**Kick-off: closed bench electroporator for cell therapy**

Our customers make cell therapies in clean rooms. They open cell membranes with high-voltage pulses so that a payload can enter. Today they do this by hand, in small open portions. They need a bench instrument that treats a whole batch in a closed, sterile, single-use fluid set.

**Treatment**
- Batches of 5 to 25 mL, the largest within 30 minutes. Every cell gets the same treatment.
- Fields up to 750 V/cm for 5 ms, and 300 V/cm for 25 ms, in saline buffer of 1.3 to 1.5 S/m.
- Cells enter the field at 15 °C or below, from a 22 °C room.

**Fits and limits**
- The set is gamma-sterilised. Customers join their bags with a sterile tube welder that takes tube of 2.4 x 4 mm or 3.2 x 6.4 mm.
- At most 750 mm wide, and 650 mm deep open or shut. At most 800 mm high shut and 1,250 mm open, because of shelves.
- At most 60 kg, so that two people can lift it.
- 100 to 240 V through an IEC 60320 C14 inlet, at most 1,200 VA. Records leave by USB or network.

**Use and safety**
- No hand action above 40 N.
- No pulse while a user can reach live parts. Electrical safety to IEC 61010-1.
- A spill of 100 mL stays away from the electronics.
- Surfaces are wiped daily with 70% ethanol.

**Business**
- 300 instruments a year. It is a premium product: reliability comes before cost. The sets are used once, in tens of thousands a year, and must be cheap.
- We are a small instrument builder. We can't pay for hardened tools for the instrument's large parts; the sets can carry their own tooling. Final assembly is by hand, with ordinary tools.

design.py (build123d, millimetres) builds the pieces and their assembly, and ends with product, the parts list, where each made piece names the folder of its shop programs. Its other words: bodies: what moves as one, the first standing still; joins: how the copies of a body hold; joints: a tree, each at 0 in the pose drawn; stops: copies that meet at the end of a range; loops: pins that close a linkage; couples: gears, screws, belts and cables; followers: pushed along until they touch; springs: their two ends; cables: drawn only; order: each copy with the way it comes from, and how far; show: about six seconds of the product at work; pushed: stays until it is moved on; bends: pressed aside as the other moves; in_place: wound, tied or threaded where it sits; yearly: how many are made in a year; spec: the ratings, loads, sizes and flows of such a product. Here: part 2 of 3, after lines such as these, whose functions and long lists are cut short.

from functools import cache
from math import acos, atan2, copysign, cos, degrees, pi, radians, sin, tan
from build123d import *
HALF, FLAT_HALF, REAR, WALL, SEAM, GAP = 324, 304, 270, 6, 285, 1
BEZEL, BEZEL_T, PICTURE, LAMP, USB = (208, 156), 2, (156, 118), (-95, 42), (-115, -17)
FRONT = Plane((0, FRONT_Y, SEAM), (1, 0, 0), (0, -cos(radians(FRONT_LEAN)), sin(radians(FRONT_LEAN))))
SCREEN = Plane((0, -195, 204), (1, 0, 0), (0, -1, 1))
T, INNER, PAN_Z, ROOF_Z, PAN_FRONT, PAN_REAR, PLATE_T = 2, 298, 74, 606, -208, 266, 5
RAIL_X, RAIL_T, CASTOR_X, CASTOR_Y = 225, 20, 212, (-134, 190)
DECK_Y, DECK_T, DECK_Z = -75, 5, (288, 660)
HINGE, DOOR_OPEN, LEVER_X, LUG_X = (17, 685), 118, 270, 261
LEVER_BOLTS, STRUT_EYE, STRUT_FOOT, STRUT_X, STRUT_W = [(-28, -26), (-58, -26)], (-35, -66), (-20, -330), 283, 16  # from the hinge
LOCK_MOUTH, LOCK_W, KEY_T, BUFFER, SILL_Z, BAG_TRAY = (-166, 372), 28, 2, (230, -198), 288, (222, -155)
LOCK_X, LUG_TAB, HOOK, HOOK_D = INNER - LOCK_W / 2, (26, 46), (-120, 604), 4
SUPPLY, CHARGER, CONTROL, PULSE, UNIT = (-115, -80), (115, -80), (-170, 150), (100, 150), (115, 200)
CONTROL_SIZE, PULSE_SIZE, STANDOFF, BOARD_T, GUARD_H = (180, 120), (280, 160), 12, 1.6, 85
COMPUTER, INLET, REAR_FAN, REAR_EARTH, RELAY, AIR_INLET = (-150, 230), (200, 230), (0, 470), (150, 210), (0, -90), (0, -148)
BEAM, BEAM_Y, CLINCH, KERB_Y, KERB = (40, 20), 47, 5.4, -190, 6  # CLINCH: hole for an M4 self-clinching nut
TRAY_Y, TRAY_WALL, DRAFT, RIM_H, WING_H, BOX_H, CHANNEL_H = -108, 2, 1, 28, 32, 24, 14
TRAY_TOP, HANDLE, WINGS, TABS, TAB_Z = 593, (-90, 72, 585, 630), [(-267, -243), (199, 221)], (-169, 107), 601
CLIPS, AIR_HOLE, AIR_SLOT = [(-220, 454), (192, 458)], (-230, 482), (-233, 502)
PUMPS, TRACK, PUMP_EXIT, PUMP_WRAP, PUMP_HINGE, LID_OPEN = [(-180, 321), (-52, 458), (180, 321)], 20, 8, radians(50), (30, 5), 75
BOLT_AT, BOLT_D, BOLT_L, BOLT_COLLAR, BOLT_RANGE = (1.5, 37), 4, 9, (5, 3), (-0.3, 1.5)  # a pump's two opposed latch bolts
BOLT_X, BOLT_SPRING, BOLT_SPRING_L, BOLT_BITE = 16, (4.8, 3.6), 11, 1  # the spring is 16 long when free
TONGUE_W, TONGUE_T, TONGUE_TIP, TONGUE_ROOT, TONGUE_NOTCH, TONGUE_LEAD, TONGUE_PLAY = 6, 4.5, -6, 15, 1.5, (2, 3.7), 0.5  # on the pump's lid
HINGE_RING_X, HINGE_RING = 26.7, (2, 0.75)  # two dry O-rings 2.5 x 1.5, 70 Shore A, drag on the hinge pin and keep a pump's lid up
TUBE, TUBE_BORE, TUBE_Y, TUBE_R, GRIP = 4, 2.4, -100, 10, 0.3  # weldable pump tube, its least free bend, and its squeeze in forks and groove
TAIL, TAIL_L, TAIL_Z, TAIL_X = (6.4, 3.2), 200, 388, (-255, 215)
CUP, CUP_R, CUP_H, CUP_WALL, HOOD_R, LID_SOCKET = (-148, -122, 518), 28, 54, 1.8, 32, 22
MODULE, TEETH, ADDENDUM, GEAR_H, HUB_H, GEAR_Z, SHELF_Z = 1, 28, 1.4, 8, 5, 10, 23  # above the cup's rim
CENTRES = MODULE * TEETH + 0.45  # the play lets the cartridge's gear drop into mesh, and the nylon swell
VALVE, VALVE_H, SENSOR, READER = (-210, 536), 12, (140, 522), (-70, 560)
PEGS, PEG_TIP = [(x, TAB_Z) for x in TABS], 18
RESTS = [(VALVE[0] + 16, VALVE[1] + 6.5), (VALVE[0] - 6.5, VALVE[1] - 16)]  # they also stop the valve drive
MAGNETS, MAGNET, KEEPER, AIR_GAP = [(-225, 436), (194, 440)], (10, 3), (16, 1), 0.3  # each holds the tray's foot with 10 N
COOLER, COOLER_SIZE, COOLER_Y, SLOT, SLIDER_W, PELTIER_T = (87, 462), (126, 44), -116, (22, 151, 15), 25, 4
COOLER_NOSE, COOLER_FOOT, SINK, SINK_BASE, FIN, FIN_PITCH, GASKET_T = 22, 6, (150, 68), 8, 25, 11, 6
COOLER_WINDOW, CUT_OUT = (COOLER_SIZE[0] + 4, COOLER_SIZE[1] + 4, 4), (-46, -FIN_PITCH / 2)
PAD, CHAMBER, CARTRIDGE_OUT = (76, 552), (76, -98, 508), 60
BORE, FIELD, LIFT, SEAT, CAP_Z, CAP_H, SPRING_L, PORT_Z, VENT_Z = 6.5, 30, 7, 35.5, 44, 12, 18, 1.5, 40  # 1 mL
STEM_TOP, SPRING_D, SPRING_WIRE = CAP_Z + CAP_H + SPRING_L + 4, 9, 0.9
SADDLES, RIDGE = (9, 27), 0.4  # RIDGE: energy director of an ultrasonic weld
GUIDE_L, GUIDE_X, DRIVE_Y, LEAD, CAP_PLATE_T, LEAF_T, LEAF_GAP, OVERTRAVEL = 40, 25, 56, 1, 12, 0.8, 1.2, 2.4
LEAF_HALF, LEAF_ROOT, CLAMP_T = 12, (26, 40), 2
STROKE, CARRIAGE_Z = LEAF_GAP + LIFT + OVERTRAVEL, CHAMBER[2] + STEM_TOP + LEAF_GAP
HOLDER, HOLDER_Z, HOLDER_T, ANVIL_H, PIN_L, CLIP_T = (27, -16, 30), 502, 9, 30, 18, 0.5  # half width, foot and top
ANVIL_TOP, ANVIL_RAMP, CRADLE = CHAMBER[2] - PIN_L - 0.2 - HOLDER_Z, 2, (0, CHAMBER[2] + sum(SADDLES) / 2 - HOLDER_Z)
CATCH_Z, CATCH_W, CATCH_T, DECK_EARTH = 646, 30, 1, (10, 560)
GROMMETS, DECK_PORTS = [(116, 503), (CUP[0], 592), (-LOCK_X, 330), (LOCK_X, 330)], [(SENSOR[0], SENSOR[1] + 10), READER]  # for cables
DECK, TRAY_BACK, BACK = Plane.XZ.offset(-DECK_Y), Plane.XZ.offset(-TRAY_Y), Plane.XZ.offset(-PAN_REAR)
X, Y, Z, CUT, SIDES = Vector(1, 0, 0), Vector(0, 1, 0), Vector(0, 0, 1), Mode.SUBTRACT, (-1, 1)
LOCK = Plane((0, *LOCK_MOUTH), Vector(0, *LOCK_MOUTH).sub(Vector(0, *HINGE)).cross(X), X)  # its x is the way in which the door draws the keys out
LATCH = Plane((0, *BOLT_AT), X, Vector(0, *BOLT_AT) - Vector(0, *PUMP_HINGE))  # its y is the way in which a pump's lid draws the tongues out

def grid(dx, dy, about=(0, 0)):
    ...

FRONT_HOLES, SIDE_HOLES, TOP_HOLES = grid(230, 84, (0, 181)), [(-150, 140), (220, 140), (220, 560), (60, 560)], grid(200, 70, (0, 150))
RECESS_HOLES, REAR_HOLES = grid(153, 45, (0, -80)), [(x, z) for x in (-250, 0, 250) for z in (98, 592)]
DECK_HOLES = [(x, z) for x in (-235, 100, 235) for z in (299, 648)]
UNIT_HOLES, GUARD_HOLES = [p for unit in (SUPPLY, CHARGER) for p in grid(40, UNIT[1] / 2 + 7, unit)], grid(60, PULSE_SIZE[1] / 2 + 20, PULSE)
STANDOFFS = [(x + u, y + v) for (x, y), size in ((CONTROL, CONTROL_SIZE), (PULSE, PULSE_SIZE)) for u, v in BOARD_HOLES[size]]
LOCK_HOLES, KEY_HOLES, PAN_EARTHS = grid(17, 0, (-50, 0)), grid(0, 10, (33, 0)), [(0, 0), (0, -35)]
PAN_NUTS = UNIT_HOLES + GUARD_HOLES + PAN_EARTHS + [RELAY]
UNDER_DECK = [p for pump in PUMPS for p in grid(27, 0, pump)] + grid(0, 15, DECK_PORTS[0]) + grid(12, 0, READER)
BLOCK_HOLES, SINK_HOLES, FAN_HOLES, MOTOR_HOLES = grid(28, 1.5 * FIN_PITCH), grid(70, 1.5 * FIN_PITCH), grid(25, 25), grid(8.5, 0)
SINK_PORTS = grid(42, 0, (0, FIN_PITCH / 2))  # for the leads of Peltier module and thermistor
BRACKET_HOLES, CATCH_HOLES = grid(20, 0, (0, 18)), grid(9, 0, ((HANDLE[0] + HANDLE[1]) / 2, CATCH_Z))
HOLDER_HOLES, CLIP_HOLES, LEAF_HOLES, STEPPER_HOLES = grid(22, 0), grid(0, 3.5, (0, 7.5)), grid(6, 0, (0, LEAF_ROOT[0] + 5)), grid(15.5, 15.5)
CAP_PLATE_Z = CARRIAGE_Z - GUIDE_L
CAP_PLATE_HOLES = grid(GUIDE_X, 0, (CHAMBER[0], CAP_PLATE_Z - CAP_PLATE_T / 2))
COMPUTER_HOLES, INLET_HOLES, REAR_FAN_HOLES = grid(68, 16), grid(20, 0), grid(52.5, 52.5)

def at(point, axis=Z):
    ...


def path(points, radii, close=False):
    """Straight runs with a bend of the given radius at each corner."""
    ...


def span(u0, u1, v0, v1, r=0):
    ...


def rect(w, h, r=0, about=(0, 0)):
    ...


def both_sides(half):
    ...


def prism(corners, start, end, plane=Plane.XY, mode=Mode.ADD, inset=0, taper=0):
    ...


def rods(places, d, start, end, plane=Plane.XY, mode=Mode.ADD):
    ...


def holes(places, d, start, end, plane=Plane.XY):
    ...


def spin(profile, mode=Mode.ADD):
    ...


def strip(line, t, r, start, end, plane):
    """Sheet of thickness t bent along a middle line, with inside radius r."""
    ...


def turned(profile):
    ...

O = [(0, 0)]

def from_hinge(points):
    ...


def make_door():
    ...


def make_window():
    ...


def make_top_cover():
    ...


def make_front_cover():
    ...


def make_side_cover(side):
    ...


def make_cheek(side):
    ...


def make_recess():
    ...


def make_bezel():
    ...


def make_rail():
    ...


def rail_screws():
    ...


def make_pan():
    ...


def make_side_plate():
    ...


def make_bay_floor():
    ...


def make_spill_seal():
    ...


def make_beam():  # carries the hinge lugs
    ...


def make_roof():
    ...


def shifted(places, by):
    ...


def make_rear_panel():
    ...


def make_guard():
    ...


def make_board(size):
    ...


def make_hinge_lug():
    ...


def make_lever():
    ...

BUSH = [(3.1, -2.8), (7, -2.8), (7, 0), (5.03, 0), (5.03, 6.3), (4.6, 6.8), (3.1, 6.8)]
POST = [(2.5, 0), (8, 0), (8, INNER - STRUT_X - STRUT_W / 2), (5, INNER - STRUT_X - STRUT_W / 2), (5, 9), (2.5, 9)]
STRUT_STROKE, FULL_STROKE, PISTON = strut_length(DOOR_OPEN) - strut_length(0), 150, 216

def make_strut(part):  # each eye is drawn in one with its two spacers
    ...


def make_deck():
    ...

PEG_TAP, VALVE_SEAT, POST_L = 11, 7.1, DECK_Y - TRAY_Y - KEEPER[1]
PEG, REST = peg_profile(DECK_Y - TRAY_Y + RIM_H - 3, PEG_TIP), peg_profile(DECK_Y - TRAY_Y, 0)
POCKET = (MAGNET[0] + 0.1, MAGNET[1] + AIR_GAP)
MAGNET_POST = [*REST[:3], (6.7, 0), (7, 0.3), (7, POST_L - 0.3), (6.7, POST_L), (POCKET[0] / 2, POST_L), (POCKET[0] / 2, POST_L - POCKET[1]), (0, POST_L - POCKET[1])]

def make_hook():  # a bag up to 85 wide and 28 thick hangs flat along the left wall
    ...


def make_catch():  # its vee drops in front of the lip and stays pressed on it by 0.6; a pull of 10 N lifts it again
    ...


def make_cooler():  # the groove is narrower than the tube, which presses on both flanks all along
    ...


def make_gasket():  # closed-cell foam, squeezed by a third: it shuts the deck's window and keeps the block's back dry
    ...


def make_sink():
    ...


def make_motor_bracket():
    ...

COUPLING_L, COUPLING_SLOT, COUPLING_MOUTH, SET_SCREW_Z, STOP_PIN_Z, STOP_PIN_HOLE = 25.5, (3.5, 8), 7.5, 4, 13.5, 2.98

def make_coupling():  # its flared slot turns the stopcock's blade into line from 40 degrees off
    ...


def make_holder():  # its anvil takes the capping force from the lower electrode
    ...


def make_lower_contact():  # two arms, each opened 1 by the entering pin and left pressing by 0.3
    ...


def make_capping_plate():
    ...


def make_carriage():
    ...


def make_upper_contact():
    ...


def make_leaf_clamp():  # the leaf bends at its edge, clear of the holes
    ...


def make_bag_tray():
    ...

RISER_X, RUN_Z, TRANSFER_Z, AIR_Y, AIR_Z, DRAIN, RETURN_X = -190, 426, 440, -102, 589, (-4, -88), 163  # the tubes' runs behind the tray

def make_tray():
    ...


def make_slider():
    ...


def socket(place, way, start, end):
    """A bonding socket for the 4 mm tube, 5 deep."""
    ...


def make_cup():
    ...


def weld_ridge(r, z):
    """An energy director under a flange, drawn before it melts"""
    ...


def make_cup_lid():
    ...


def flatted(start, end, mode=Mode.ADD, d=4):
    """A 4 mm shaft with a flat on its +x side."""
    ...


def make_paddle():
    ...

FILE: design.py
def make_gear():  # involute spur gear; its long teeth run to a point, so that they find the gaps from the side
    pitch, angle = MODULE * TEETH / 2, radians(20)
    base, involute = pitch * cos(angle), lambda a: tan(a) - a
    half = lambda r: (pi / 2 - 0.12) / TEETH + involute(angle) - involute(acos(min(base / r, 1)))
    radii = [pitch + MODULE * k for k in (-1.5, -0.84, -0.5, 0, 0.7, ADDENDUM)]
    point = lambda k, s, r: Vector(r, 0).rotate(Axis.Z, 360 * k / TEETH + s * degrees(half(r)))
    with BuildPart() as p:
        with BuildSketch():
            with BuildLine():
                for k in range(TEETH):
                    for s in SIDES:
                        flank_points = [point(k, s, r) for r in radii]
                        Line(flank_points[:2])
                        ThreePointArc(flank_points[1:4])
                        ThreePointArc(flank_points[3:])
                    Line(point(k, -1, radii[-1]), point(k, 1, radii[-1]))
                    Line(point(k, 1, radii[0]), point(k + 1, -1, radii[0]))
            make_face()
        extrude(amount=GEAR_H)
        spin([(0, GEAR_H), (0, HUB_H), (4, HUB_H), (4.1, 2.5, 0.8), (pitch - 3.1, 2.5, 0.8), (pitch - 3, GEAR_H)], CUT)
        flatted(0, GEAR_H, CUT, 3.91)
    return p.part


CHAMBER_TOP = CAP_Z + 2 - RIDGE
CHAMBER_ROOM = [(0, -8), (BORE / 2 + 0.5, -8), (BORE / 2, -6.6), (BORE / 2, SEAT - 1.5), (BORE / 2 + 1.5, SEAT), (6, SEAT), (6.1, CHAMBER_TOP), (0, CHAMBER_TOP)]


def make_chamber():  # z = 0 is the lower electrode's face
    with BuildPart() as p:
        spin([(0, -8), (BORE / 2 + 2, -8), (BORE / 2 + 2, SEAT - 4), (8, SEAT - 1.5), (8, CHAMBER_TOP), (0, CHAMBER_TOP)])
        for s, saddle in zip(SIDES, SADDLES):  # flanges that set its height in the tray
            spin([(r, saddle + s * z) for r, z in ((5, 0.65), (7, 0.85), (7, 2), (5, 2.2))])
        for s in SIDES:
            socket((0, 0, PORT_Z), X * s, 0, 11)
        socket((0, 0, VENT_Z), -X, 0, 14)
        spin(CHAMBER_ROOM, CUT)
        holes([(0, PORT_Z)], 2, -7, 7, Plane.YZ)
        holes([(0, VENT_Z)], 2, -10, 0, Plane.YZ)
    return p.part


def make_chamber_cap():
    return turned([(BORE / 2 + 0.4, 0), (6, 0), (6.05, 2), *weld_ridge(7, 2), (8, 2), (8, 4), (5.3, 4), (5.15, CAP_H), (BORE / 2 + 0.1, CAP_H), (BORE / 2, 2), (BORE / 2, 0.8)])


def gland(r, z, root=2.05):
    """Groove for an O-ring 3.8 x 1.5 in the 6.5 bore."""
    return [(r, z - 1), (root, z - 1), (root, z + 1), (r, z + 1)]


# The upper electrode's nose runs loose in the bore, so air and surplus pass it until the ring under its collar lands in the mouth's cone, 0.4 before the collar does.
# The ring on its stem is squeezed 15 to 20% and drags 4 to 7 N if dry, against 11 to 22 N of the spring. Over 6 bar the electrode lifts against the leaf and relieves the chamber.
RING_Z, STEM, PLUG, NOSE, COLLAR = (-3, CAP_Z + CAP_H - 2.5), BORE / 2 - 0.1, BORE / 2 - 0.05, BORE / 2 - 0.2, SEAT + LIFT
CLIP_Z = CAP_Z + CAP_H + SPRING_L
LOWER_ELECTRODE = [(0, -PIN_L), (1.5, -PIN_L), (3, 1.5 - PIN_L), (3, -10), (4.5, -10), (4.5, -8), (PLUG, -8), *gland(PLUG, RING_Z[0]), (PLUG, -0.3), (PLUG - 0.3, 0), (0, 0)]
UPPER_ELECTRODE = [(0, FIELD + LIFT), (NOSE - 0.5, FIELD + LIFT), (NOSE, FIELD + LIFT + 0.5), (NOSE, COLLAR - 1.7), (2.55, COLLAR - 1.7), (2.55, COLLAR), (5.4, COLLAR), (5.4, CAP_Z), (STEM, CAP_Z),
                   *gland(STEM, RING_Z[1]), (STEM, CLIP_Z), (2.5, CLIP_Z), (2.5, CLIP_Z + 0.75), (STEM, CLIP_Z + 0.75), (STEM, STEM_TOP - 1), (STEM - 1.5, STEM_TOP), (0, STEM_TOP)]


def over_pump(pump):
    x, z = pump
    r = TRACK - TUBE / 2
    foot = (r / cos(PUMP_WRAP) - PUMP_EXIT) / tan(PUMP_WRAP)
    return [(x - foot, TUBE_Y, z + PUMP_EXIT, 6), (x, TUBE_Y, z + r / cos(PUMP_WRAP), r), (x + foot, TUBE_Y, z + PUMP_EXIT, 6)]


def lines():
    """The tubes as routed: corners (x, y, z, bend radius)."""
    (cx, cy, cz), (hx, hy, hz), y, air_y = CUP, CHAMBER, TUBE_Y, TRAY_Y - VALVE_H
    low, mid, r, (ax, az) = PUMPS[0][1] + PUMP_EXIT, PUMPS[1][1] + PUMP_EXIT, TUBE_R, AIR_HOLE
    return {"Input line": [(TAIL_X[0], y, TAIL_Z), (TAIL_X[0], y, 376, 20), (-264, y, 358, 20), (-264, y, low, 20), *over_pump(PUMPS[0]), (-110, y, low, 20), (-110, y, RUN_Z, 20), (RISER_X, y, RUN_Z, 15),
                           (RISER_X, y, 534, r), (cx - LID_SOCKET, y, 556, r), (cx - LID_SOCKET, cy, 556, r), (cx - LID_SOCKET, cy, cz + 2)],
            "Transfer line": [(cx, cy, cz - RIDGE - CUP_H - 1), (cx, cy, TRANSFER_Z, r), (cx, y, TRANSFER_Z, r), (-120, y, TRANSFER_Z, r), (-100, y, mid, r), *over_pump(PUMPS[1]), (6, y, mid, r), (14, COOLER_Y, COOLER[1], r),
                              (RETURN_X, COOLER_Y, COOLER[1], r), (RETURN_X, COOLER_Y, SENSOR[1], r), (116, COOLER_Y, SENSOR[1], r), (102, hy, hz + PORT_Z, r), (hx + 6, hy, hz + PORT_Z)],
            "Output line": [(hx - 6, hy, hz + PORT_Z), (20, hy, hz + PORT_Z, r), (*DRAIN, 490, r), (*DRAIN, 410, 15), (30, y, 385, 25), (100, y, low, 25), *over_pump(PUMPS[2]),
                            (228, y, low, 15), (228, y, 354, 15), (TAIL_X[1], y, 374, 15), (TAIL_X[1], y, TAIL_Z)],
            "Air line": [(VALVE[0], air_y, VALVE[1] - 9), (VALVE[0], air_y, 515, r), (ax, air_y - 2, 500, r), (ax, air_y - 2, az, r), (ax, AIR_Y, az, r),
                         (ax, AIR_Y, AIR_Z, 12), (40, AIR_Y, AIR_Z, 12), (40, hy, hz + VENT_Z, r), (hx - 9, hy, hz + VENT_Z)],
            "Filter line": [(VALVE[0], air_y, VALVE[1] + 9), (VALVE[0], air_y, 569)]}


def make_line(name):
    points = [Vector(c[:3]) for c in lines()[name]]
    with BuildPart() as p:
        with BuildSketch(Plane(points[0], z_dir=points[1] - points[0])):
            Circle(TUBE / 2)
            Circle(TUBE_BORE / 2, mode=CUT)
        sweep(path=path(points, [c[3] if c[3:] else 0 for c in lines()[name]]))
    return p.part


# Bought parts
def screw(d, length, head=None):
    """Button head by default; head is (across, high) for the others."""
    across, high = head or (1.9 * d, 0.55 * d)
    with BuildPart() as p:
        spin([(0, -length), (d / 2, -length), (d / 2, 0), (across / 2, 0), (across / 2, high * (0.8 if head else 0.2)), (across * (0.42 if head else 0.25), high), (0, high)])
    return p.part


def shoulder_screw(length):  # ISO 7379, shoulder on z = 0
    return turned([(0, -9.5), (2.5, -9.5), (2.5, 0), (3, 0), (3, length), (5, length), (5, length + 4.5), (0, length + 4.5)])


def ring(outer, inner, length):
    return turned(span(inner / 2, outer / 2, 0, length))


def unit(w, h, length, places=(), d=3, depth=8, r=2):
    """A boxed unit that stands on z = 0, with fixing holes."""
    with BuildPart() as p:
        prism(rect(w, h, r), 0, length)
        if places:
            holes(places, d, 0, depth)
    return p.part


def make_castor(part):
    top, axle = PAN_Z - RAIL_T, [(30, 23)]
    with BuildPart() as p:
        if part == "body":
            spin([(12, 11), (24, 11), (25.5, 12.5), (25.5, 29), (23, 32), (12, 32)])
            for s in SIDES:
                prism([(12, 11), (42, 11, 11), (42, 35, 10), (24, top - 4), (18, top - 4), (18, 32), (12, 32)], s * 10, s * 17, Plane.YZ)
            spin([(0, 43), (24, 43), (24, top), (4, top), (4, top + 10), (0, top + 10)])
            holes(axle, 37, -10, 10, Plane.YZ)
            holes(axle, 8, -20, 20, Plane.YZ)
        elif part == "pad":
            spin([(0, 0), (15, 0, 2), (18, 11), (12, 11), (11, 32), (11, 32.2), (21, 32.2), (21, 43), (0, 43)])
            holes(axle, 37, -10, 10, Plane.YZ)
        else:
            rods(axle, 36, -9, 9, Plane.YZ)
            rods(axle, 8, -16.5, 16.5, Plane.YZ)
    return p.part


# Each bolt's round nose bears on the 45 degree flank of a notch, and so holds the tongue's tip on its pocket's floor, which sets the track's gap
TONGUE_X, CREST = BOLT_X + BOLT_L - BOLT_BITE, BOLT_D / 2 - BOLT_BITE - BOLT_D * sin(radians(45))
TONGUE = [(TONGUE_T, TONGUE_ROOT), (TONGUE_T, TONGUE_TIP), (TONGUE_LEAD[0], TONGUE_TIP), (0, TONGUE_TIP + TONGUE_LEAD[1]), (0, CREST),
          (TONGUE_NOTCH, CREST + TONGUE_NOTCH), (TONGUE_NOTCH, TONGUE_NOTCH), (0, 2 * TONGUE_NOTCH), (0, TONGUE_ROOT)]


def make_latch_bolt():  # its collar stops it outward, and its tail inward
    with BuildPart() as p:
        rods(O, 3, BOLT_RANGE[1] - BOLT_SPRING_L, 0)
        rods(O, BOLT_COLLAR[0], 0, BOLT_COLLAR[1])
        rods(O, BOLT_D, 0, BOLT_L - BOLT_D / 2)
        with Locations((0, 0, BOLT_L - BOLT_D / 2)):
            Sphere(BOLT_D / 2)
    return p.part


def make_pump(part):
    def arch(r, y):
        apex = r / cos(PUMP_WRAP)
        corners = both_sides([(31, -22), (31, y), ((apex - y) / tan(PUMP_WRAP), y, TRACK + 4 - r)])
        return corners[:3] + [(0, apex, r)] + corners[3:]

    with BuildPart() as p:
        if part == "head":
            prism(arch(TRACK - TUBE - 0.4, PUMP_EXIT - TUBE / 2 - 0.3), 0, 47)
            prism(rect(62, 80, 9, (0, 18)), 0, 47, mode=Mode.INTERSECT)
            holes(O, 2 * TRACK - 1.6, 17, 33)
            for s in SIDES:
                prism(span(s * 27, s * 31, 0, PUMP_EXIT - TUBE / 2), 18, 32)
            for s in SIDES:
                prism(span(0, PUMP_HINGE[0] + 4, 0, 9, 4), s * 28, s * 31, Plane.YZ)
            rods([PUMP_HINGE], 3, -30, 30, Plane.YZ)
            prism(rect(42, 42, 4), -44, 0)
            holes(O, 6.1, 0, 40)
            holes(grid(27, 0), 3, 0, 8)
            for s in SIDES:  # the bolts' stepped bores and the tongues' pockets
                holes([BOLT_AT], BOLT_COLLAR[0] + 0.1, s * (BOLT_X - BOLT_SPRING_L), s * (BOLT_X + BOLT_COLLAR[1] - BOLT_RANGE[0]), Plane.YZ)
                holes([BOLT_AT], BOLT_D + 0.1, s * BOLT_X, s * TONGUE_X, Plane.YZ)
                pocket = span(s * (TONGUE_X - TONGUE_PLAY), s * (TONGUE_X + TONGUE_T + TONGUE_PLAY), TONGUE_TIP, TONGUE_ROOT)
                prism(pocket, -TONGUE_W / 2 - TONGUE_PLAY, TONGUE_W / 2 + TONGUE_PLAY, LATCH, CUT)
        elif part == "lid":
            prism(rect(62, PUMP_HINGE[0] + 4 - PUMP_EXIT + 2, 0, (0, (PUMP_HINGE[0] + 4 + PUMP_EXIT - 2) / 2)), 10, 50)
            fillet(p.edges().filter_by(Axis.Z).group_by(Axis.Y)[-1], 9)
            prism(span(PUMP_HINGE[0] - 4, PUMP_HINGE[0] + 4, 1, 14, 4), -27.7, 27.7, Plane.YZ)
            prism(arch(TRACK, PUMP_EXIT + TUBE / 2 + 0.3), 9, 47.4, mode=CUT)
            prism([(-28, 0), (-6, 22, 16), (26, 0)], 47, 50, mode=CUT)
            for s in SIDES:  # clamps that keep the tube from creeping
                prism(span(s * 27, s * 31, PUMP_EXIT + TUBE / 2 - 0.9, PUMP_EXIT + TUBE), 18, 32)
            for s in SIDES:
                prism([(s * (TONGUE_X + u), v) for u, v in TONGUE], -TONGUE_W / 2, TONGUE_W / 2, LATCH)
                holes([PUMP_HINGE], 2 * sum(HINGE_RING), s * (HINGE_RING_X - 1), s * (HINGE_RING_X + 1), Plane.YZ)
            holes([PUMP_HINGE], 3.1, -31, 31, Plane.YZ)
        else:
            rods(O, 6, 0.2, 39.8)
            rods(O, 24, 17.3, 32.7)
            rods([tuple(Vector(TRACK - 0.8 * (TUBE - TUBE_BORE) - 4, 0).rotate(Axis.Z, 60 * k))[:2] for k in range(6)], 8, 19, 31)
    return p.part


def make_motor(part):
    with BuildPart() as p:
        if part == "body":
            spin([(0, -40), (12.5, -40), (12.5, 0), (3.5, 0), (3.5, 2), (2.03, 2), (2.03, -8), (0, -8)])
            holes(MOTOR_HOLES, 3, -6, 0)
        else:
            rods(O, 4, -7.9, 4)
            flatted(4, 15)
    return p.part


def make_stepper():
    with BuildPart() as p:
        prism(rect(42, 42, 4), -34, 0)
        rods(O, 22, 0, 2)
        holes(O, 6.05, -20, 2)
        holes(STEPPER_HOLES, 3, -5, 0)
    return p.part


def make_fan(size, high, places, d):
    with BuildPart() as p:
        prism(rect(size, size, 4), 0, high)
        holes(O, size - 4, 0, high)
        rods(O, size * 0.4, 0, high)
        for angle in (0, 60, 120):
            prism(rect(size - 3, 3), 0, 3, Plane.XY.rotated((0, 0, angle)))
        holes(places, d, 0, high)
    return p.part


def make_power_unit(high):
    with BuildPart() as p:
        prism(rect(*UNIT, 2), 0, high)
        prism(rect(UNIT[0] - 15, UNIT[1] + 28, 3), 0, 3)
        holes(grid(40, UNIT[1] / 2 + 7), 4.5, 0, 3)
    return p.part


def make_relay():
    with BuildPart() as p:
        prism(span(-6, 6, -6, 12, 2), 0, 2)
        prism(span(-14, 14, 10, 38, 2), 0, 45)
        holes(O, 4.5, 0, 2)
    return p.part


def nut(d, across, high):
    with BuildPart() as p:
        with BuildSketch():
            RegularPolygon(across / 2, 6, major_radius=False)
            Circle(d / 2, mode=CUT)
        extrude(amount=high)
    return p.part


def make_computer():
    with BuildPart() as p:
        add(unit(150, 46, 100, COMPUTER_HOLES))
        for x, w, h in ((-40, 16, 13), (-5, 25, 10), (25, 13, 6), (44, 13, 6)):  # RJ45, D-sub 9, two USB-A
            prism(rect(w, h, 1, (x, 0)), 0, 10, mode=CUT)
    return p.part


def make_inlet():
    with BuildPart() as p:
        prism(rect(48, 66, 4), 0, 5)
        prism(rect(28, 59, 2), -4, 32)
        holes(INLET_HOLES, 3, 0, 5)
        prism(rect(24.5, 16.5, 2, (0, -17)), -4, 13, mode=CUT)
        for pin in ((-7, -19), (7, -19), (0, -15)):  # IEC 60320 C14
            prism(rect(2, 4, 0, pin), 0, 13)
        prism(rect(19, 12, 1, (0, 19)), -7, -4)
    return p.part


def make_screen():
    with BuildPart() as p:
        prism(rect(*PICTURE), -14, -BEZEL_T, inset=-9)
        prism(rect(*PICTURE, 1), -BEZEL_T, -0.3, inset=0.2)
    return p.part


def make_usb():
    with BuildPart() as p:
        prism(rect(8, 16, 1), -20, 0)
        prism(rect(11, 19, 2), 0, 1)
        prism(rect(5.1, 12.5), -9, 1, mode=CUT)  # USB-A
        prism(rect(1.8, 11, 0, (1, 0)), -9, 0)
    return p.part


def make_lock(part):  # the slot leaves the key 1.5 of play each way
    with BuildPart() as p:
        if part == "switch":
            prism(span(-76, 0, -15, 15, 2), -LOCK_W / 2, LOCK_W / 2)
            prism(span(-24, 0, -7.5, 7.5), -2.5, 2.5, mode=CUT)
            holes(LOCK_HOLES, 4.5, -LOCK_W / 2, LOCK_W / 2)
        else:
            prism(span(-20, 30, -6, 6, 2), -KEY_T / 2, KEY_T / 2)
            prism(rect(11, 32, 2, (KEY_HOLES[0][0], 0)), -KEY_T / 2, KEY_T / 2)
            holes(KEY_HOLES + [(-13, 0)], 5, -KEY_T / 2, KEY_T / 2)
    return p.part


def make_sensor():
    slot = DECK_Y - COOLER_Y
    with BuildPart() as p:
        add(unit(28, 56, slot + 4, grid(0, 15)))
        prism(rect(TUBE, 20, TUBE / 2, (-10, slot + 10 - TUBE / 2)), -20, 20, Plane.YZ, CUT)
    return p.part


def make_stopcock(part):
    with BuildPart() as p:
        if part == "body":
            spin([(0, 0), (5.45, 0), (5.45, TRAY_WALL), (8, TRAY_WALL), (8, 4), (5, 4), (5, 18), (0, 18)])
            for s in SIDES:
                socket((0, 0, VALVE_H), Y * s, 0, 14)
            holes(O, 6.04, 0, 17)
        else:
            rods(O, 6, -4, 16.9)
            prism(both_sides([(1.3, -3), (1.3, -10.4), (0.4, -12)]), -4.75, 4.75, Plane.YZ)
        holes([(0, VALVE_H)], 2, -10, 10, Plane.XZ)
    return p.part


def make_tube_clip():
    with BuildPart() as p:
        add(unit(14, 15, 10))
        prism(rect(TUBE, 12, TUBE / 2, (0, 10)), -10, 10, Plane.XZ, CUT)
    return p.part


def make_cradle():  # snaps round the chamber's barrel, and holds a hand-filled chamber on its own
    axis = DECK_Y - CHAMBER[1] - HOLDER_T
    with BuildPart() as p:
        strip(both_sides([(7, axis + 7), (4.9, axis + 3.6), (6.4, axis), (4.7, axis - 4.2), (4.7, 0.75)]), 1.5, 0.5, -4, 4, Plane.XZ)
        holes(O, 3.4, 0, 1.5)
    return p.part


def make_tail():  # heat-sealed at its end, which the sterile welder cuts off
    with BuildPart() as p:
        add(ring(*TAIL, TAIL_L - 14))
        for back, size in ((14, (TAIL[0] / 2, TAIL[0] / 2)), (8, (4.5, 1.6)), (0, (4.5, 1.6))):
            with BuildSketch(Plane.XY.offset(TAIL_L - back)):
                Ellipse(*size)
        loft(ruled=True)
    return p.part


def make_earth_lug():
    with BuildPart() as p:
        rods(O, 9, 0, LUG_T)
        prism(span(0, LUG_L, -2, 2), 0, LUG_T)
        prism(rect(4, 4, 1.5, (0, 2)), LUG_L - 7, LUG_L, Plane.YZ)
        holes(O, 4.3, 0, LUG_T)
    return p.part


def make_e_clip():  # DIN 6799
    with BuildPart() as p:
        add(ring(11, 5, 0.7))
        prism([(0, 0), (6, -5), (6, 5)], 0, 0.7, mode=CUT)
    return p.part


LUG_T, LUG_L, LEVER_WASHER = 2, 16, (15, 5.3, 1.2)
CLINCH_NUT = [(2, -0.9), (CLINCH / 2, -0.9), (CLINCH / 2, 0), (3.95, 0), (3.95, 2), (2, 2)]
FILTER = [(0.6, 0), (1.4, 0), (1.4, 5), (3, 5), (5.5, 8), (5.5, 17), (3.5, 20), (0.6, 20)]
REDUCER = [(0.9, -6), (1.35, -6), (1.35, 0), (3.5, 0), (3.5, 2), (1.85, 2), (1.85, 10), (0.9, 10)]  # barbs here and on the filter are drawn plain at their crests
GROMMET = [(3, -DECK_T - 1.5), (5, -DECK_T - 1.5), (5.7, -DECK_T), (5, -DECK_T), (5, 0), (7, 0), (7, 1.5), (3, 1.5)]


def on(plane, places, height=0, way=1):
    """Locations on a plane, their z along its normal (way 1) or against it."""
    return [plane.location * Pos(u, v, height) * Rot(0, 90 - 90 * way, 0) for u, v in places]


def across(places, x, way=1):
    """A pair of locations at -x and x, their z pointing outward (way 1) or inward."""
    return [at((s * x, y, z), X * s * way) for s in SIDES for y, z in places]


def at_locks(places, x, way=1):
    """Locations at both door switches, their z pointing outward (way 1) or inward."""
    return [place for s in SIDES for place in on(LOCK, places, s * x, s * way)]


def plates(x):
    return [Plane.YZ.location * Pos(*HINGE, s * x - PLATE_T * (s < 0)) for s in SIDES]


FLOOR, FEET = PAN_Z + T, [Pos(s * CASTOR_X, y) for s in SIDES for y in CASTOR_Y]
STRUT_LEAN = degrees(atan2(STRUT_FOOT[0] - STRUT_EYE[0], STRUT_EYE[1] - STRUT_FOOT[1]))
STRUTS = [Pos(s * STRUT_X, *from_hinge([STRUT_FOOT])[0]) * Rot(STRUT_LEAN, 0, 0) for s in SIDES]
SINK_AT, BRACKET_AT, HOLDER_AT = on(DECK, [COOLER], -DECK_T)[0], on(DECK, [(CUP[0], CUP[2] + SHELF_Z)])[0], on(DECK, [(CHAMBER[0], HOLDER_Z)])[0]
MIXER_AXIS = (CUP[0], CUP[1] + CENTRES)
GEARS = [Pos(*MIXER_AXIS, CUP[2] + GEAR_Z + GEAR_H) * Rot(180, 0, 0), Pos(CUP) * Pos(0, 0, GEAR_Z) * Rot(0, 0, 180 / TEETH)]
MOTORS = [Pos(*MIXER_AXIS, CUP[2] + SHELF_Z + T) * Rot(180, 0, 0), on(DECK, [VALVE], -DECK_T)[0]]
COUPLING_AT, PLATE_AT, CARRIAGE_AT = on(DECK, [VALVE], 2.5)[0], Pos(*CHAMBER[:2], CAP_PLATE_Z), Pos(*CHAMBER[:2], CARRIAGE_Z)
STEPPER_AT, TAILS = PLATE_AT * Pos(0, DRIVE_Y, -CAP_PLATE_T), [Pos(x, TUBE_Y, TAIL_Z) for x in TAIL_X]
EARTHS = on(Plane.XY, PAN_EARTHS, FLOOR) + on(BACK, [REAR_EARTH]) + on(DECK, [DECK_EARTH], -DECK_T, -1)
LOCKS = [LOCK.offset(s * LOCK_X).location for s in SIDES]
BOLTS = [pump * place for pump in on(DECK, PUMPS) for place in across([BOLT_AT], BOLT_X)]
BOLT_SEATS = [place * Pos(0, 0, -BOLT_SPRING_L) for place in BOLTS]
BOARD_Z, CAP_SCREW, TAPPING = PAN_Z + STANDOFF, (5.5, 3), (8, 3.4)

if __name__ == "__main__":
    copies, O_RING = lambda places, part: [place * part for place in places], Torus(2.65, 0.75)
    assembly = Compound(children=[
        Location() * make_pan(),  # Pan-1
        *copies([Pos(-INNER - T, 0), Pos(INNER, 0)], make_side_plate()),  # Side plate
        Location() * make_bay_floor(),  # Bay floor-1
        Pos(0, 0, SEAM) * make_spill_seal(),  # Spill seal-1
        Pos(0, BEAM_Y, ROOF_Z - BEAM[1] / 2) * make_beam(),  # Cross beam-1
        Location() * make_roof(),  # Roof-1
        *copies(on(Plane.XY, PAN_NUTS, PAN_Z, -1), turned(CLINCH_NUT)),  # Pan nut
        *copies(on(BACK, REAR_HOLES, T), turned(CLINCH_NUT)),  # Rear nut
        *copies(on(DECK, DECK_HOLES, -DECK_T - T, -1), turned(CLINCH_NUT)),  # Deck nut
        *copies(at_locks(LOCK_HOLES, INNER + T), turned(CLINCH_NUT)),  # Switch nut
        *copies(on(Plane.YZ, [HOOK], -INNER - T, -1), turned(CLINCH_NUT)),  # Hook nut
        *copies(on(BACK, [REAR_EARTH], -T, -1), turned(CLINCH_NUT)),  # Earth nut
        *copies(plates(LUG_X), make_hinge_lug()),  # Hinge lug
        *copies(across(from_hinge([STRUT_FOOT]), STRUT_X + STRUT_W / 2), turned(POST)),  # Spring post
        *copies([Pos(-RAIL_X, 0, PAN_Z - RAIL_T) * Rot(0, 180, 0), Pos(RAIL_X, 0, PAN_Z)], make_rail()),  # Plinth rail
        *copies(on(Plane.XY, rail_screws(), FLOOR), screw(5, 12)),  # Rail screw
        *copies(FEET, make_castor("body")),  # Castor
        *copies(FEET, make_castor("pad")),  # Castor pad
        *copies(FEET, make_castor("wheel")),  # Castor wheel
        Location() * make_front_cover(),  # Front cover-1
        *copies(on(Plane.XZ, FRONT_HOLES, -PAN_FRONT - T, -1), screw(4.2, 13, TAPPING)),  # Front screw
        Location() * make_recess(),  # Screen recess-1
        *copies(on(FRONT, RECESS_HOLES, -18, -1), screw(4.2, 13, TAPPING)),  # Recess screw
        SCREEN.location * make_bezel(),  # Bezel-1
        SCREEN.location * make_screen(),  # Touchscreen-1
        *copies(on(SCREEN, [USB]), make_usb()),  # USB port
        *copies(on(SCREEN, [LAMP], -BEZEL_T - 1), turned([(0, -4), (0.5, -4), (0.5, 0), (1.9, 0), (1.9, 1), (1.5, 1), (1.5, 5.2, 1.4), (0, 5.2)])),  # Lamp
        Location() * make_top_cover(),  # Top cover-1
        *copies(on(Plane.XY, TOP_HOLES, ROOF_Z, -1), screw(4.2, 13, TAPPING)),  # Top screw
        Location() * make_side_cover(-1),  # Left cover-1
        Location() * make_side_cover(1),  # Right cover-1
        *copies(across(SIDE_HOLES, INNER, -1), screw(4.2, 13, TAPPING)),  # Side screw
        Location() * make_door(),  # Door-1
        FRONT.location * make_window(),  # Window-1
        Location() * make_cheek(-1),  # Left cheek-1
        Location() * make_cheek(1),  # Right cheek-1
        *copies(on(Plane.XY, grid(BUFFER[0], 0, (0, BUFFER[1])), SILL_Z), turned([(0, -3), (4.2, -3), (5, 0), (0, 0)])),  # Buffer
        *copies(plates(LEVER_X), make_lever()),  # Door lever
        *copies(across(from_hinge(LEVER_BOLTS), LEVER_X - 14, -1), ring(*LEVER_WASHER)),  # Lever washer
        *copies(across(from_hinge(LEVER_BOLTS), LEVER_X - 14 - LEVER_WASHER[2], -1), screw(5, 20)),  # Lever screw
        *copies(across([HINGE], LEVER_X), turned(BUSH)),  # Hinge bush
        *copies(across([HINGE], LUG_X + PLATE_T), shoulder_screw(12)),  # Hinge pin
        *copies([at((LUG_X + PLATE_T + x, *HINGE), X) for x in (0, 11)], ring(12, 6.1, 1)),  # Hinge shim
        *copies(STRUTS, make_strut("rod")),  # Gas spring rod
        *copies(STRUTS, make_strut("tube")),  # Gas spring
        *copies(across(from_hinge([STRUT_EYE]), STRUT_X - STRUT_W / 2), shoulder_screw(STRUT_W)),  # Upper pivot
        *copies(across(from_hinge([STRUT_FOOT]), STRUT_X + STRUT_W / 2, -1), shoulder_screw(STRUT_W)),  # Lower pivot
        *copies(LOCKS, make_lock("switch")),  # Door switch
        *copies(at_locks(LOCK_HOLES, INNER - LOCK_W, -1), screw(4, 35, (7, 4))),  # Switch screw
        *copies(LOCKS, make_lock("key")),  # Door key
        *copies(at_locks(KEY_HOLES, LOCK_X - KEY_T / 2, -1), screw(4.2, 13, TAPPING)),  # Key screw
        *copies(on(Plane.YZ, [HOOK], -INNER), make_hook()),  # Bag hook
        *copies(on(Plane.YZ, [HOOK], -INNER), nut(4, 7, 3.2)),  # Hook lock nut
        Pos(*BAG_TRAY, SEAM) * make_bag_tray(),  # Bag tray-1
        *copies(on(Plane.XY, STANDOFFS, PAN_Z), ring(4.2, 3, STANDOFF)),  # Standoff
        Pos(*CONTROL, BOARD_Z) * make_board(CONTROL_SIZE),  # Control board-1
        Pos(*PULSE, BOARD_Z) * make_board(PULSE_SIZE),  # Pulse board-1
        *copies(on(Plane.XY, STANDOFFS, BOARD_Z + BOARD_T), screw(3, 6)),  # Board screw
        Pos(*PULSE, FLOOR) * make_guard(),  # Guard-1
        *copies(on(Plane.XY, GUARD_HOLES, FLOOR + 1), screw(4, 6)),  # Guard screw
        Pos(*SUPPLY, FLOOR) * make_power_unit(50),  # Power supply-1
        Pos(*CHARGER, FLOOR) * make_power_unit(45),  # Charger-1
        *copies(on(Plane.XY, UNIT_HOLES, FLOOR + 3), screw(4, 8)),  # Unit screw
        Pos(*RELAY, FLOOR) * make_relay(),  # Charger relay-1
        Pos(*RELAY, FLOOR + 2) * screw(4, 6),  # Relay screw-1
        *copies(EARTHS, make_earth_lug()),  # Earth lug
        *copies([place * Pos(0, 0, LUG_T) for place in EARTHS], screw(4, 6)),  # Earth screw
        BACK.location * make_rear_panel(),  # Rear panel-1
        *copies(on(BACK, REAR_HOLES, -T, -1), screw(4, 6)),  # Rear screw
        *copies(on(BACK, [COMPUTER]), make_computer()),  # Computer
        *copies(on(BACK, [INLET]), make_inlet()),  # Mains inlet
        *copies(on(BACK, shifted(COMPUTER_HOLES, COMPUTER) + shifted(INLET_HOLES, INLET), -T, -1), screw(3, 6)),  # Port screw
        *copies(on(BACK, [REAR_FAN]), make_fan(120, 25, REAR_FAN_HOLES, 4.4)),  # Rear fan
        *copies(on(BACK, shifted(REAR_FAN_HOLES, REAR_FAN), -T, -1), screw(4, 35)),  # Rear fan screw
        *copies(on(BACK, shifted(REAR_FAN_HOLES, REAR_FAN), 25), nut(4, 7, 5)),  # Rear fan nut
        DECK.location * make_deck(),  # Deck-1
        *copies(on(DECK, DECK_HOLES), screw(4, 10)),  # Deck screw
        *copies(on(DECK, GROMMETS), turned(GROMMET)),  # Grommet
        *copies(on(DECK, PUMPS), make_pump("head")),  # Pump
        *copies(on(DECK, PUMPS), make_pump("lid")),  # Pump lid
        *copies(on(DECK, PUMPS), make_pump("rotor")),  # Pump rotor
        *copies(BOLTS, make_latch_bolt()),  # Latch bolt
        *copies(BOLT_SEATS, ring(*BOLT_SPRING, BOLT_SPRING_L)),  # Latch spring
        *copies([pump * place for pump in on(DECK, PUMPS) for place in across([PUMP_HINGE], HINGE_RING_X)], Torus(*HINGE_RING)),  # Hinge ring
        *copies(on(DECK, DECK_PORTS, -DECK_T), ring(8.4, 6.4, DECK_T)),  # Deck sleeve
        *copies(on(DECK, DECK_PORTS[:1]), make_sensor()),  # Bubble sensor
        *copies(on(DECK, [READER]), unit(36, 22, 20, grid(12, 0))),  # Tag reader

        *copies(on(DECK, UNDER_DECK, -DECK_T, -1), screw(3, 10)),  # Back screw
        *copies(on(DECK, PEGS), turned(PEG)),  # Peg
        *copies(on(DECK, RESTS), turned(REST)),  # Rest post
        *copies(on(DECK, MAGNETS), turned(MAGNET_POST)),  # Magnet post
        *copies(on(DECK, MAGNETS, POST_L - POCKET[1]), ring(MAGNET[0], 0, MAGNET[1])),  # Magnet
        *copies(on(DECK, PEGS + RESTS + MAGNETS, -DECK_T, -1), screw(4, 12)),  # Post screw
        *copies(on(DECK, [(sum(HANDLE[:2]) / 2, CATCH_Z)]), make_catch()),  # Handle spring
        *copies(on(DECK, CATCH_HOLES, CATCH_T), screw(3, 5)),  # Catch screw
        SINK_AT * make_sink(),  # Heat sink-1
        *copies(on(DECK, shifted(SINK_HOLES, COOLER)), screw(3, 12)),  # Sink screw
        *copies(on(Plane(SINK_AT), SINK_PORTS, -SINK_BASE), ring(6.4, 4.4, SINK_BASE)),  # Sleeve
        SINK_AT * unit(40, 40, PELTIER_T, r=0),  # Peltier module-1
        SINK_AT * make_gasket(),  # Cooler gasket-1
        SINK_AT * Pos(*CUT_OUT, -SINK_BASE - 4) * unit(20, 8, 4, r=1),  # Thermal cut-out-1
        SINK_AT * Pos(0, 0, PELTIER_T) * make_cooler(),  # Cooling block-1
        SINK_AT * Pos(*SINK_PORTS[1], PELTIER_T) * ring(3, 0, 18),  # Thermistor-1
        *copies(on(Plane(SINK_AT), BLOCK_HOLES, PELTIER_T + COOLER_FOOT), screw(3, 16, CAP_SCREW)),  # Block screw
        SINK_AT * Pos(0, 0, -SINK_BASE - FIN - 15) * make_fan(60, 15, FAN_HOLES, 3.4),  # Sink fan-1
        *copies(on(Plane(SINK_AT), FAN_HOLES, -SINK_BASE - FIN - 15, -1), screw(3, 45, CAP_SCREW)),  # Sink fan screw
        BRACKET_AT * make_motor_bracket(),  # Motor bracket-1
        *copies(on(Plane(BRACKET_AT), BRACKET_HOLES, T), screw(3, 6)),  # Bracket screw
        *copies(MOTORS, make_motor("body")),  # Gear motor
        *copies(MOTORS, make_motor("shaft")),  # Motor shaft
        *copies(on(Plane(MOTORS[0]), MOTOR_HOLES, T), screw(3, 6)),  # Mixer motor screw
        *copies(on(Plane(MOTORS[1]), MOTOR_HOLES, DECK_T), screw(3, 10)),  # Valve motor screw
        *copies(GEARS, make_gear()),  # Gear
        *copies([place * Pos(0, 0, HUB_H) for place in GEARS], ring(9.5, 3.92, 0.8)),  # Gear washer
        COUPLING_AT * make_coupling(),  # Coupling-1
        COUPLING_AT * at((7.5, 0, SET_SCREW_Z), X) * turned(span(0, 1.5, -6, 0)),  # Set screw-1
        COUPLING_AT * at((-6, 0, STOP_PIN_Z), X) * ring(3, 0, 24),  # Stop pin-1
        HOLDER_AT * make_holder(),  # Chamber holder-1
        *copies(on(Plane(HOLDER_AT), HOLDER_HOLES, HOLDER_T), screw(3, 14, CAP_SCREW)),  # Holder screw
        HOLDER_AT * Pos(0, 0, HOLDER_T) * make_lower_contact(),  # Lower contact-1
        *copies(on(Plane(HOLDER_AT), CLIP_HOLES, HOLDER_T + CLIP_T), screw(3, 8)),  # Clip screw
        HOLDER_AT * Pos(*CRADLE, HOLDER_T) * make_cradle(),  # Chamber clip-1
        HOLDER_AT * Pos(*CRADLE, HOLDER_T + 1.5) * screw(3, 8),  # Cradle screw-1
        PLATE_AT * make_capping_plate(),  # Capping plate-1
        *copies(on(DECK, CAP_PLATE_HOLES), screw(4, 12)),  # Plate screw
        STEPPER_AT * make_stepper(),  # Capping motor-1
        STEPPER_AT * turned(span(0, 3, -19.9, CAP_PLATE_T + GUIDE_L + 4)),  # Lead screw-1
        *copies(on(Plane(STEPPER_AT), STEPPER_HOLES, CAP_PLATE_T - 4), screw(3, 12, CAP_SCREW)),  # Stepper screw
        CARRIAGE_AT * make_carriage(),  # Carriage-1
        *copies(on(Plane(PLATE_AT), grid(GUIDE_X, 0, (0, DRIVE_Y))), shoulder_screw(GUIDE_L)),  # Guide pin
        CARRIAGE_AT * make_upper_contact(),  # Upper contact-1
        *copies(on(Plane(CARRIAGE_AT), LEAF_HOLES), turned(span(1.5, 2, -6, 0))),  # Leaf insert
        CARRIAGE_AT * Pos(0, 0, LEAF_T) * make_leaf_clamp(),  # Leaf clamp-1
        *copies(on(Plane(CARRIAGE_AT), LEAF_HOLES, LEAF_T + CLAMP_T), screw(3, 8)),  # Leaf screw
        TRAY_BACK.location * make_tray(),  # Tray-1
        *copies(on(TRAY_BACK, [(SLOT[1] - SLIDER_W / 2, COOLER[1])], CHANNEL_H), make_slider()),  # Slider
        *copies(on(TRAY_BACK, CLIPS, TRAY_WALL), make_tube_clip()),  # Tube clip
        *copies(on(TRAY_BACK, [READER], 0, -1), ring(18, 0, 0.8)),  # Tag
        *copies(on(TRAY_BACK, MAGNETS, 0, -1), ring(KEEPER[0], 0, KEEPER[1])),  # Keeper
        Pos(CUP) * Pos(0, 0, -RIDGE) * make_cup(),  # Mixer cup-1
        Pos(CUP) * make_cup_lid(),  # Mixer lid-1
        Pos(CUP) * Rot(0, 0, 180 / TEETH) * make_paddle(),  # Paddle-1
        Pos(CUP) * Pos(0, 0, GEAR_Z - 1.3) * O_RING,  # Shaft seal-1
        Pos(CHAMBER) * make_chamber(),  # Chamber-1
        Pos(CHAMBER) * Pos(0, 0, CAP_Z) * make_chamber_cap(),  # Chamber cap-1
        Pos(CHAMBER) * turned(LOWER_ELECTRODE),  # Lower electrode-1
        Pos(CHAMBER) * turned(UPPER_ELECTRODE),  # Upper electrode-1
        *copies([Pos(CHAMBER) * Pos(0, 0, z) for z in RING_Z], O_RING),  # Electrode seal
        Pos(CHAMBER) * Pos(0, 0, COLLAR - 0.75) * Torus(3.25, 0.75),  # Mouth seal-1
        Pos(CHAMBER) * Pos(0, 0, CAP_Z + CAP_H) * ring(SPRING_D, SPRING_D - 2 * SPRING_WIRE, SPRING_L),  # Electrode spring-1
        Pos(CHAMBER) * Pos(0, 0, CLIP_Z) * make_e_clip(),  # Spring clip-1
        *copies(on(TRAY_BACK, [VALVE]), make_stopcock("body")),  # Stopcock
        *copies(on(TRAY_BACK, [VALVE]), make_stopcock("plug")),  # Stopcock plug
        Pos(lines()["Filter line"][-1]) * Pos(0, 0, -5) * turned(FILTER),  # Air filter-1
        Pos(CUP) * Pos(LID_SOCKET, 0, 2) * turned([(0.6, 0), (2, 0), (2, 6), (4.5, 9), (4.5, 16), (0.6, 16)]),  # Cup vent-1
        Location() * make_line("Input line"),  # Input line-1
        Location() * make_line("Transfer line"),  # Transfer line-1
        Location() * make_line("Output line"),  # Output line-1
        Location() * make_line("Air line"),  # Air line-1
        Location() * make_line("Filter line"),  # Filter line-1
        *copies(TAILS, turned(REDUCER)),  # Reducer
        *copies([tail * Pos(0, 0, 2) for tail in TAILS], make_tail()),  # Weld tail
    ])


def names(piece, count):
    return [f"{piece}-{k + 1}" for k in range(count)]


def made(material, finish, *pieces, **more):
    return {name: {"folder": name.lower().replace(" ", "_"), "material": material, "finish": finish, **more} for name in pieces}


def bought(what, finish, grams, *pieces, **more):
    return {name: {"bought": what, "finish": finish, "grams": grams, **more} for name in pieces}


def standard(what, *pieces, **more):
    return {name: {"bought": what, **more} for name in pieces}


def tapped(places, d, start, end, male=False):
    return [{"male": male, "d": d, "pitch": {3: 0.5, 4: 0.7, 5: 0.8, 6: 1, 8: 1.25}[d], "from": [u, v, start], "to": [u, v, end]} for u, v in places]


PU, STEEL, ALU, STAINLESS, ACETAL = "cast polyurethane", "steel DC01", "aluminium 6061-T6", "stainless steel 316", "acetal (POM)"
WHITE, BLUE, DARK, PALE = "#f6f6f6 paint", "#24375f paint", "#2a2b2d paint", "#d4d4d4 plastic"
PUMP_UNIT, CASTOR_UNIT = "peristaltic pump, flip-top head with six rollers, tube clamps and two latch bolts on springs of 10 N, 2 N/mm, on a stepper motor 24 V 10 W", "levelling castor 50 kg, M8 stud"
STRUT_UNIT, GEAR_MOTOR, STEPPER_UNIT = f"gas spring 6/15, {FULL_STROKE} stroke, 392 between eyes, 50 N", "gear motor 25 mm 24 V 2 W, 60 rpm, shaft 4 x 15", "stepper motor NEMA 17 24 V 8 W with M6 lead screw"
LOCK_UNIT = "safety door switch with solenoid lock 24 V 3 W and a 10 N latch, and its key"
PIECES = {
    **made(STEEL, DARK, "Pan", "Side plate", "Bay floor", "Roof"),
    **made("mild steel S235", DARK, "Hinge lug", "Spring post", "Cross beam"),
    **made(STEEL, "#d0d0d0 paint", "Rear panel"),
    **made("galvanised steel DX51D", "zinc steel", "Guard"),
    **made("stainless steel 304", "stainless steel", "Door lever", "Leaf clamp"),
    **made("stainless steel 304", DARK, "Bag hook"),
    **made(ALU, "#101010 paint", "Plinth rail"),
    **made(ALU, "#3c3d40 paint", "Deck"),
    **made(ALU, "#c9c9c9 paint", "Bezel"),
    **made(ALU, "#58595c anodised aluminium", "Cooling block", "Peg", "Rest post", "Magnet post", "Coupling"),
    **made(ALU, "aluminium", "Capping plate"),
    **made("aluminium 6063-T6", "aluminium", "Heat sink"),
    **made("aluminium 5052-H32", "aluminium", "Motor bracket"),
    **made(PU, WHITE, "Front cover", "Top cover", "Door"),
    **made(PU, BLUE, "Left cover", "Right cover", "Left cheek", "Right cheek"),
    **made(PU, "#bdbdbd paint", "Screen recess"),
    **made(PU, "#58595c paint", "Bag tray"),
    **made("PC", "clear", "Window"),
    **made(ACETAL, "black plastic", "Hinge bush", "Chamber holder", "Carriage"),
    **made("PA6", "white plastic", "Gear"),  # bears the gamma rays that sterilise the cartridge
    **made("stainless spring steel 301", "stainless steel", "Handle spring", flexible=True),
    **made("stainless spring steel 301", "gold", "Upper contact", flexible=True),
    **made("phosphor bronze", "gold", "Lower contact", flexible=True),
    **made("silicone", "#3c3d40 rubber", "Spill seal"),
    **made("foam", "black foam", "Cooler gasket"),
    **made("FR4", "green", "Control board", "Pulse board"),
    **made("HIPS", PALE, "Tray"),
    **made("ABS", "#6d6f72 plastic", "Slider", flexible=True),
    **made("copolyester", "clear", "Mixer cup", "Mixer lid", "Chamber", "Chamber cap"),
    **made("copolyester", PALE, "Paddle"),
    **made(STAINLESS, "gold", "Lower electrode", "Upper electrode"),
    **made("stainless steel 304", "stainless steel", "Electrode spring"),
    **bought(CASTOR_UNIT, "#dddcd2 paint", 150, "Castor", material="aluminium", threads=tapped(O, 8, PAN_Z - RAIL_T, PAN_Z - RAIL_T + 10, True)),
    **bought(CASTOR_UNIT, "#333333 rubber", 50, "Castor pad"),
    **bought(CASTOR_UNIT, "black plastic", 25, "Castor wheel"),
    **bought(STRUT_UNIT, "black paint", 90, "Gas spring", material="steel"),
    **bought(STRUT_UNIT, "chrome", 60, "Gas spring rod", material="steel"),
    **bought("shoulder screw ISO 7379 6 x 12, M5, 12.9, with locking patch", "blackened steel", 6, "Hinge pin", threads=tapped(O, 5, 0, -9.5, True)),
    **bought("shim washer DIN 988 6 x 12 x 1", "steel", 0.7, "Hinge shim", material="steel"),  # they set the door sideways at the right hinge; the left one floats by 1.2 each way
    **bought("large washer ISO 7093 5.3 x 15 x 1.2", "zinc steel", 1.5, "Lever washer", material="steel"),  # its screw is tightened to 2 N m, with thread locker
    **bought("shoulder screw ISO 7379 6 x 16, M5, 12.9, with locking patch", "blackened steel", 8, "Upper pivot", "Lower pivot", threads=tapped(O, 5, 0, -9.5, True)),
    **bought("shoulder screw ISO 7379 6 x 40, M5, 12.9, with locking patch", "blackened steel", 13, "Guide pin", threads=tapped(O, 5, 0, -9.5, True)),
    **bought(LOCK_UNIT, "black plastic", 120, "Door switch"),
    **bought(LOCK_UNIT, "blackened steel", 12, "Door key"),
    **bought("touchscreen display 8 inch 12 V 5 W with HDMI and USB", "#12508c glossy plastic", 350, "Touchscreen"),
    **bought("USB-A panel socket", "#c9c9c9 plastic", 10, "USB port"),
    **bought("enclosed power supply, 100 to 240 V in, 24 V 600 W out", "aluminium", 1500, "Power supply"),
    **bought("capacitor charger module, 24 V 250 W in, 0 to 3000 V out for a setting of 0 to 5 V", "aluminium", 1300, "Charger"),
    **bought("relay 24 V 2 W, contact 30 A, with 15 A blade fuse and bracket", "black plastic", 45, "Charger relay"),
    **bought("push-on retaining washer for a 4 mm shaft", "stainless steel", 0.1, "Gear washer", material="stainless steel"),
    **bought("fanless computer 24 V 15 W with RJ45, RS-232 and USB outside, and HDMI, RS-232 and three USB inside", "black paint", 700, "Computer", threads=tapped(COMPUTER_HOLES, 3, 0, 8)),
    **bought("mains inlet IEC 60320 C14 with switch, two fuses and filter, 250 V 10 A", "black plastic", 90, "Mains inlet", threads=tapped(INLET_HOLES, 3, 0, 5)),
    **bought("fan 120 mm 24 V 4 W", "black plastic", 160, "Rear fan"),
    **bought("fan 60 mm 24 V 2 W", "black plastic", 40, "Sink fan"),
    **bought("Peltier module 40 x 40, 24 V 50 W", "white ceramic", 25, "Peltier module"),
    **bought("bimetal thermal cut-out, opens at 60 C, 24 V 5 A", "zinc steel", 3, "Thermal cut-out"),
    **bought("thermistor probe 10k, 3 x 18", "stainless steel", 0.6, "Thermistor"),
    **bought("earth ring lug M4 with toothed lock washer", "tin", 1.5, "Earth lug", material="copper"),
    **bought("silicone cable sleeve 4.4 x 6.4", "black rubber", 0.1, "Sleeve", material="silicone"),
    **bought("silicone cable sleeve 6.4 x 8.4", "black rubber", 0.1, "Deck sleeve", material="silicone"),
    **bought("rubber grommet 6 in 10", "black rubber", 1, "Grommet", material="rubber"),
    **bought(PUMP_UNIT, "#9a9b9d plastic", 420, "Pump", threads=tapped(grid(27, 0), 3, 0, 8)),
    **bought(PUMP_UNIT, "#c4c4c4 plastic", 30, "Pump lid"),
    **bought(PUMP_UNIT, "white plastic", 25, "Pump rotor"),
    **bought(PUMP_UNIT, "stainless steel", 1.5, "Latch bolt", material="stainless steel"),
    **bought(PUMP_UNIT, "stainless steel", 0.3, "Latch spring", material="stainless steel"),
    **bought(PUMP_UNIT, "black rubber", 0.03, "Hinge ring", material="rubber EPDM"),
    **bought("ultrasonic bubble sensor for 4 mm tube, 5 V", "#4a4b4e plastic", 45, "Bubble sensor", threads=tapped(grid(0, 15), 3, 0, 8)),
    **bought("RFID reader module, USB 5 V", "black plastic", 20, "Tag reader", threads=tapped(grid(12, 0), 3, 0, 8)),
    **bought("RFID tag 18 mm, gamma-stable, self-adhesive", "white plastic", 0.3, "Tag"),
    **bought(GEAR_MOTOR, "zinc steel", 85, "Gear motor", threads=tapped(MOTOR_HOLES, 3, 0, -6)),
    **bought(GEAR_MOTOR, "steel", 3, "Motor shaft"),
    **bought(STEPPER_UNIT, "black paint", 230, "Capping motor", threads=tapped(STEPPER_HOLES, 3, 0, -5)),
    **bought(STEPPER_UNIT, "stainless steel", 17, "Lead screw", threads=tapped(O, 6, 3, CAP_PLATE_T + GUIDE_L + 4, True)),
    **bought("self-adhesive steel strike disc 16 x 1", "zinc steel", 1.6, "Keeper", material="steel"),
    **bought("nylon snap clip for a 10.5 mm tube", "black plastic", 0.7, "Chamber clip", material="PA6", flexible=True),
    **bought("self-adhesive clip for 4 mm tube", "#8c8d90 plastic", 2, "Tube clip"),
    **bought("one-way stopcock with sockets for 4 mm tube", "clear", 2, "Stopcock", material="PC"),
    **bought("one-way stopcock with sockets for 4 mm tube", "white plastic", 1, "Stopcock plug", material="HDPE"),
    **bought("sterile air filter 0.2 um, with spigot", "#1d3fb0 plastic", 1.5, "Air filter", material="PP"),
    **bought("sterile vent filter 0.2 um, 4 mm stem", "white plastic", 1, "Cup vent", material="PVC"),
    **bought("barbed reducer 2.4 to 3.2", "white plastic", 0.3, "Reducer", material="PP"),
    **bought("weldable TPE tube 3.2 x 6.4, one end sealed", "clear", 4.5, "Weld tail", material="TPE", tube=TAIL[0]),
    **{name: {"bought": "weldable TPE pump tube 2.4 x 4", "finish": "clear", "material": "TPE", "tube": TUBE} for name in lines()},
    **standard("ORING 3.8x1.5", "Electrode seal", "Shaft seal", material="silicone"),  # all rings 50 Shore A, fitted with medical silicone oil
    **standard("ORING 5x1.5", "Mouth seal", material="silicone"),
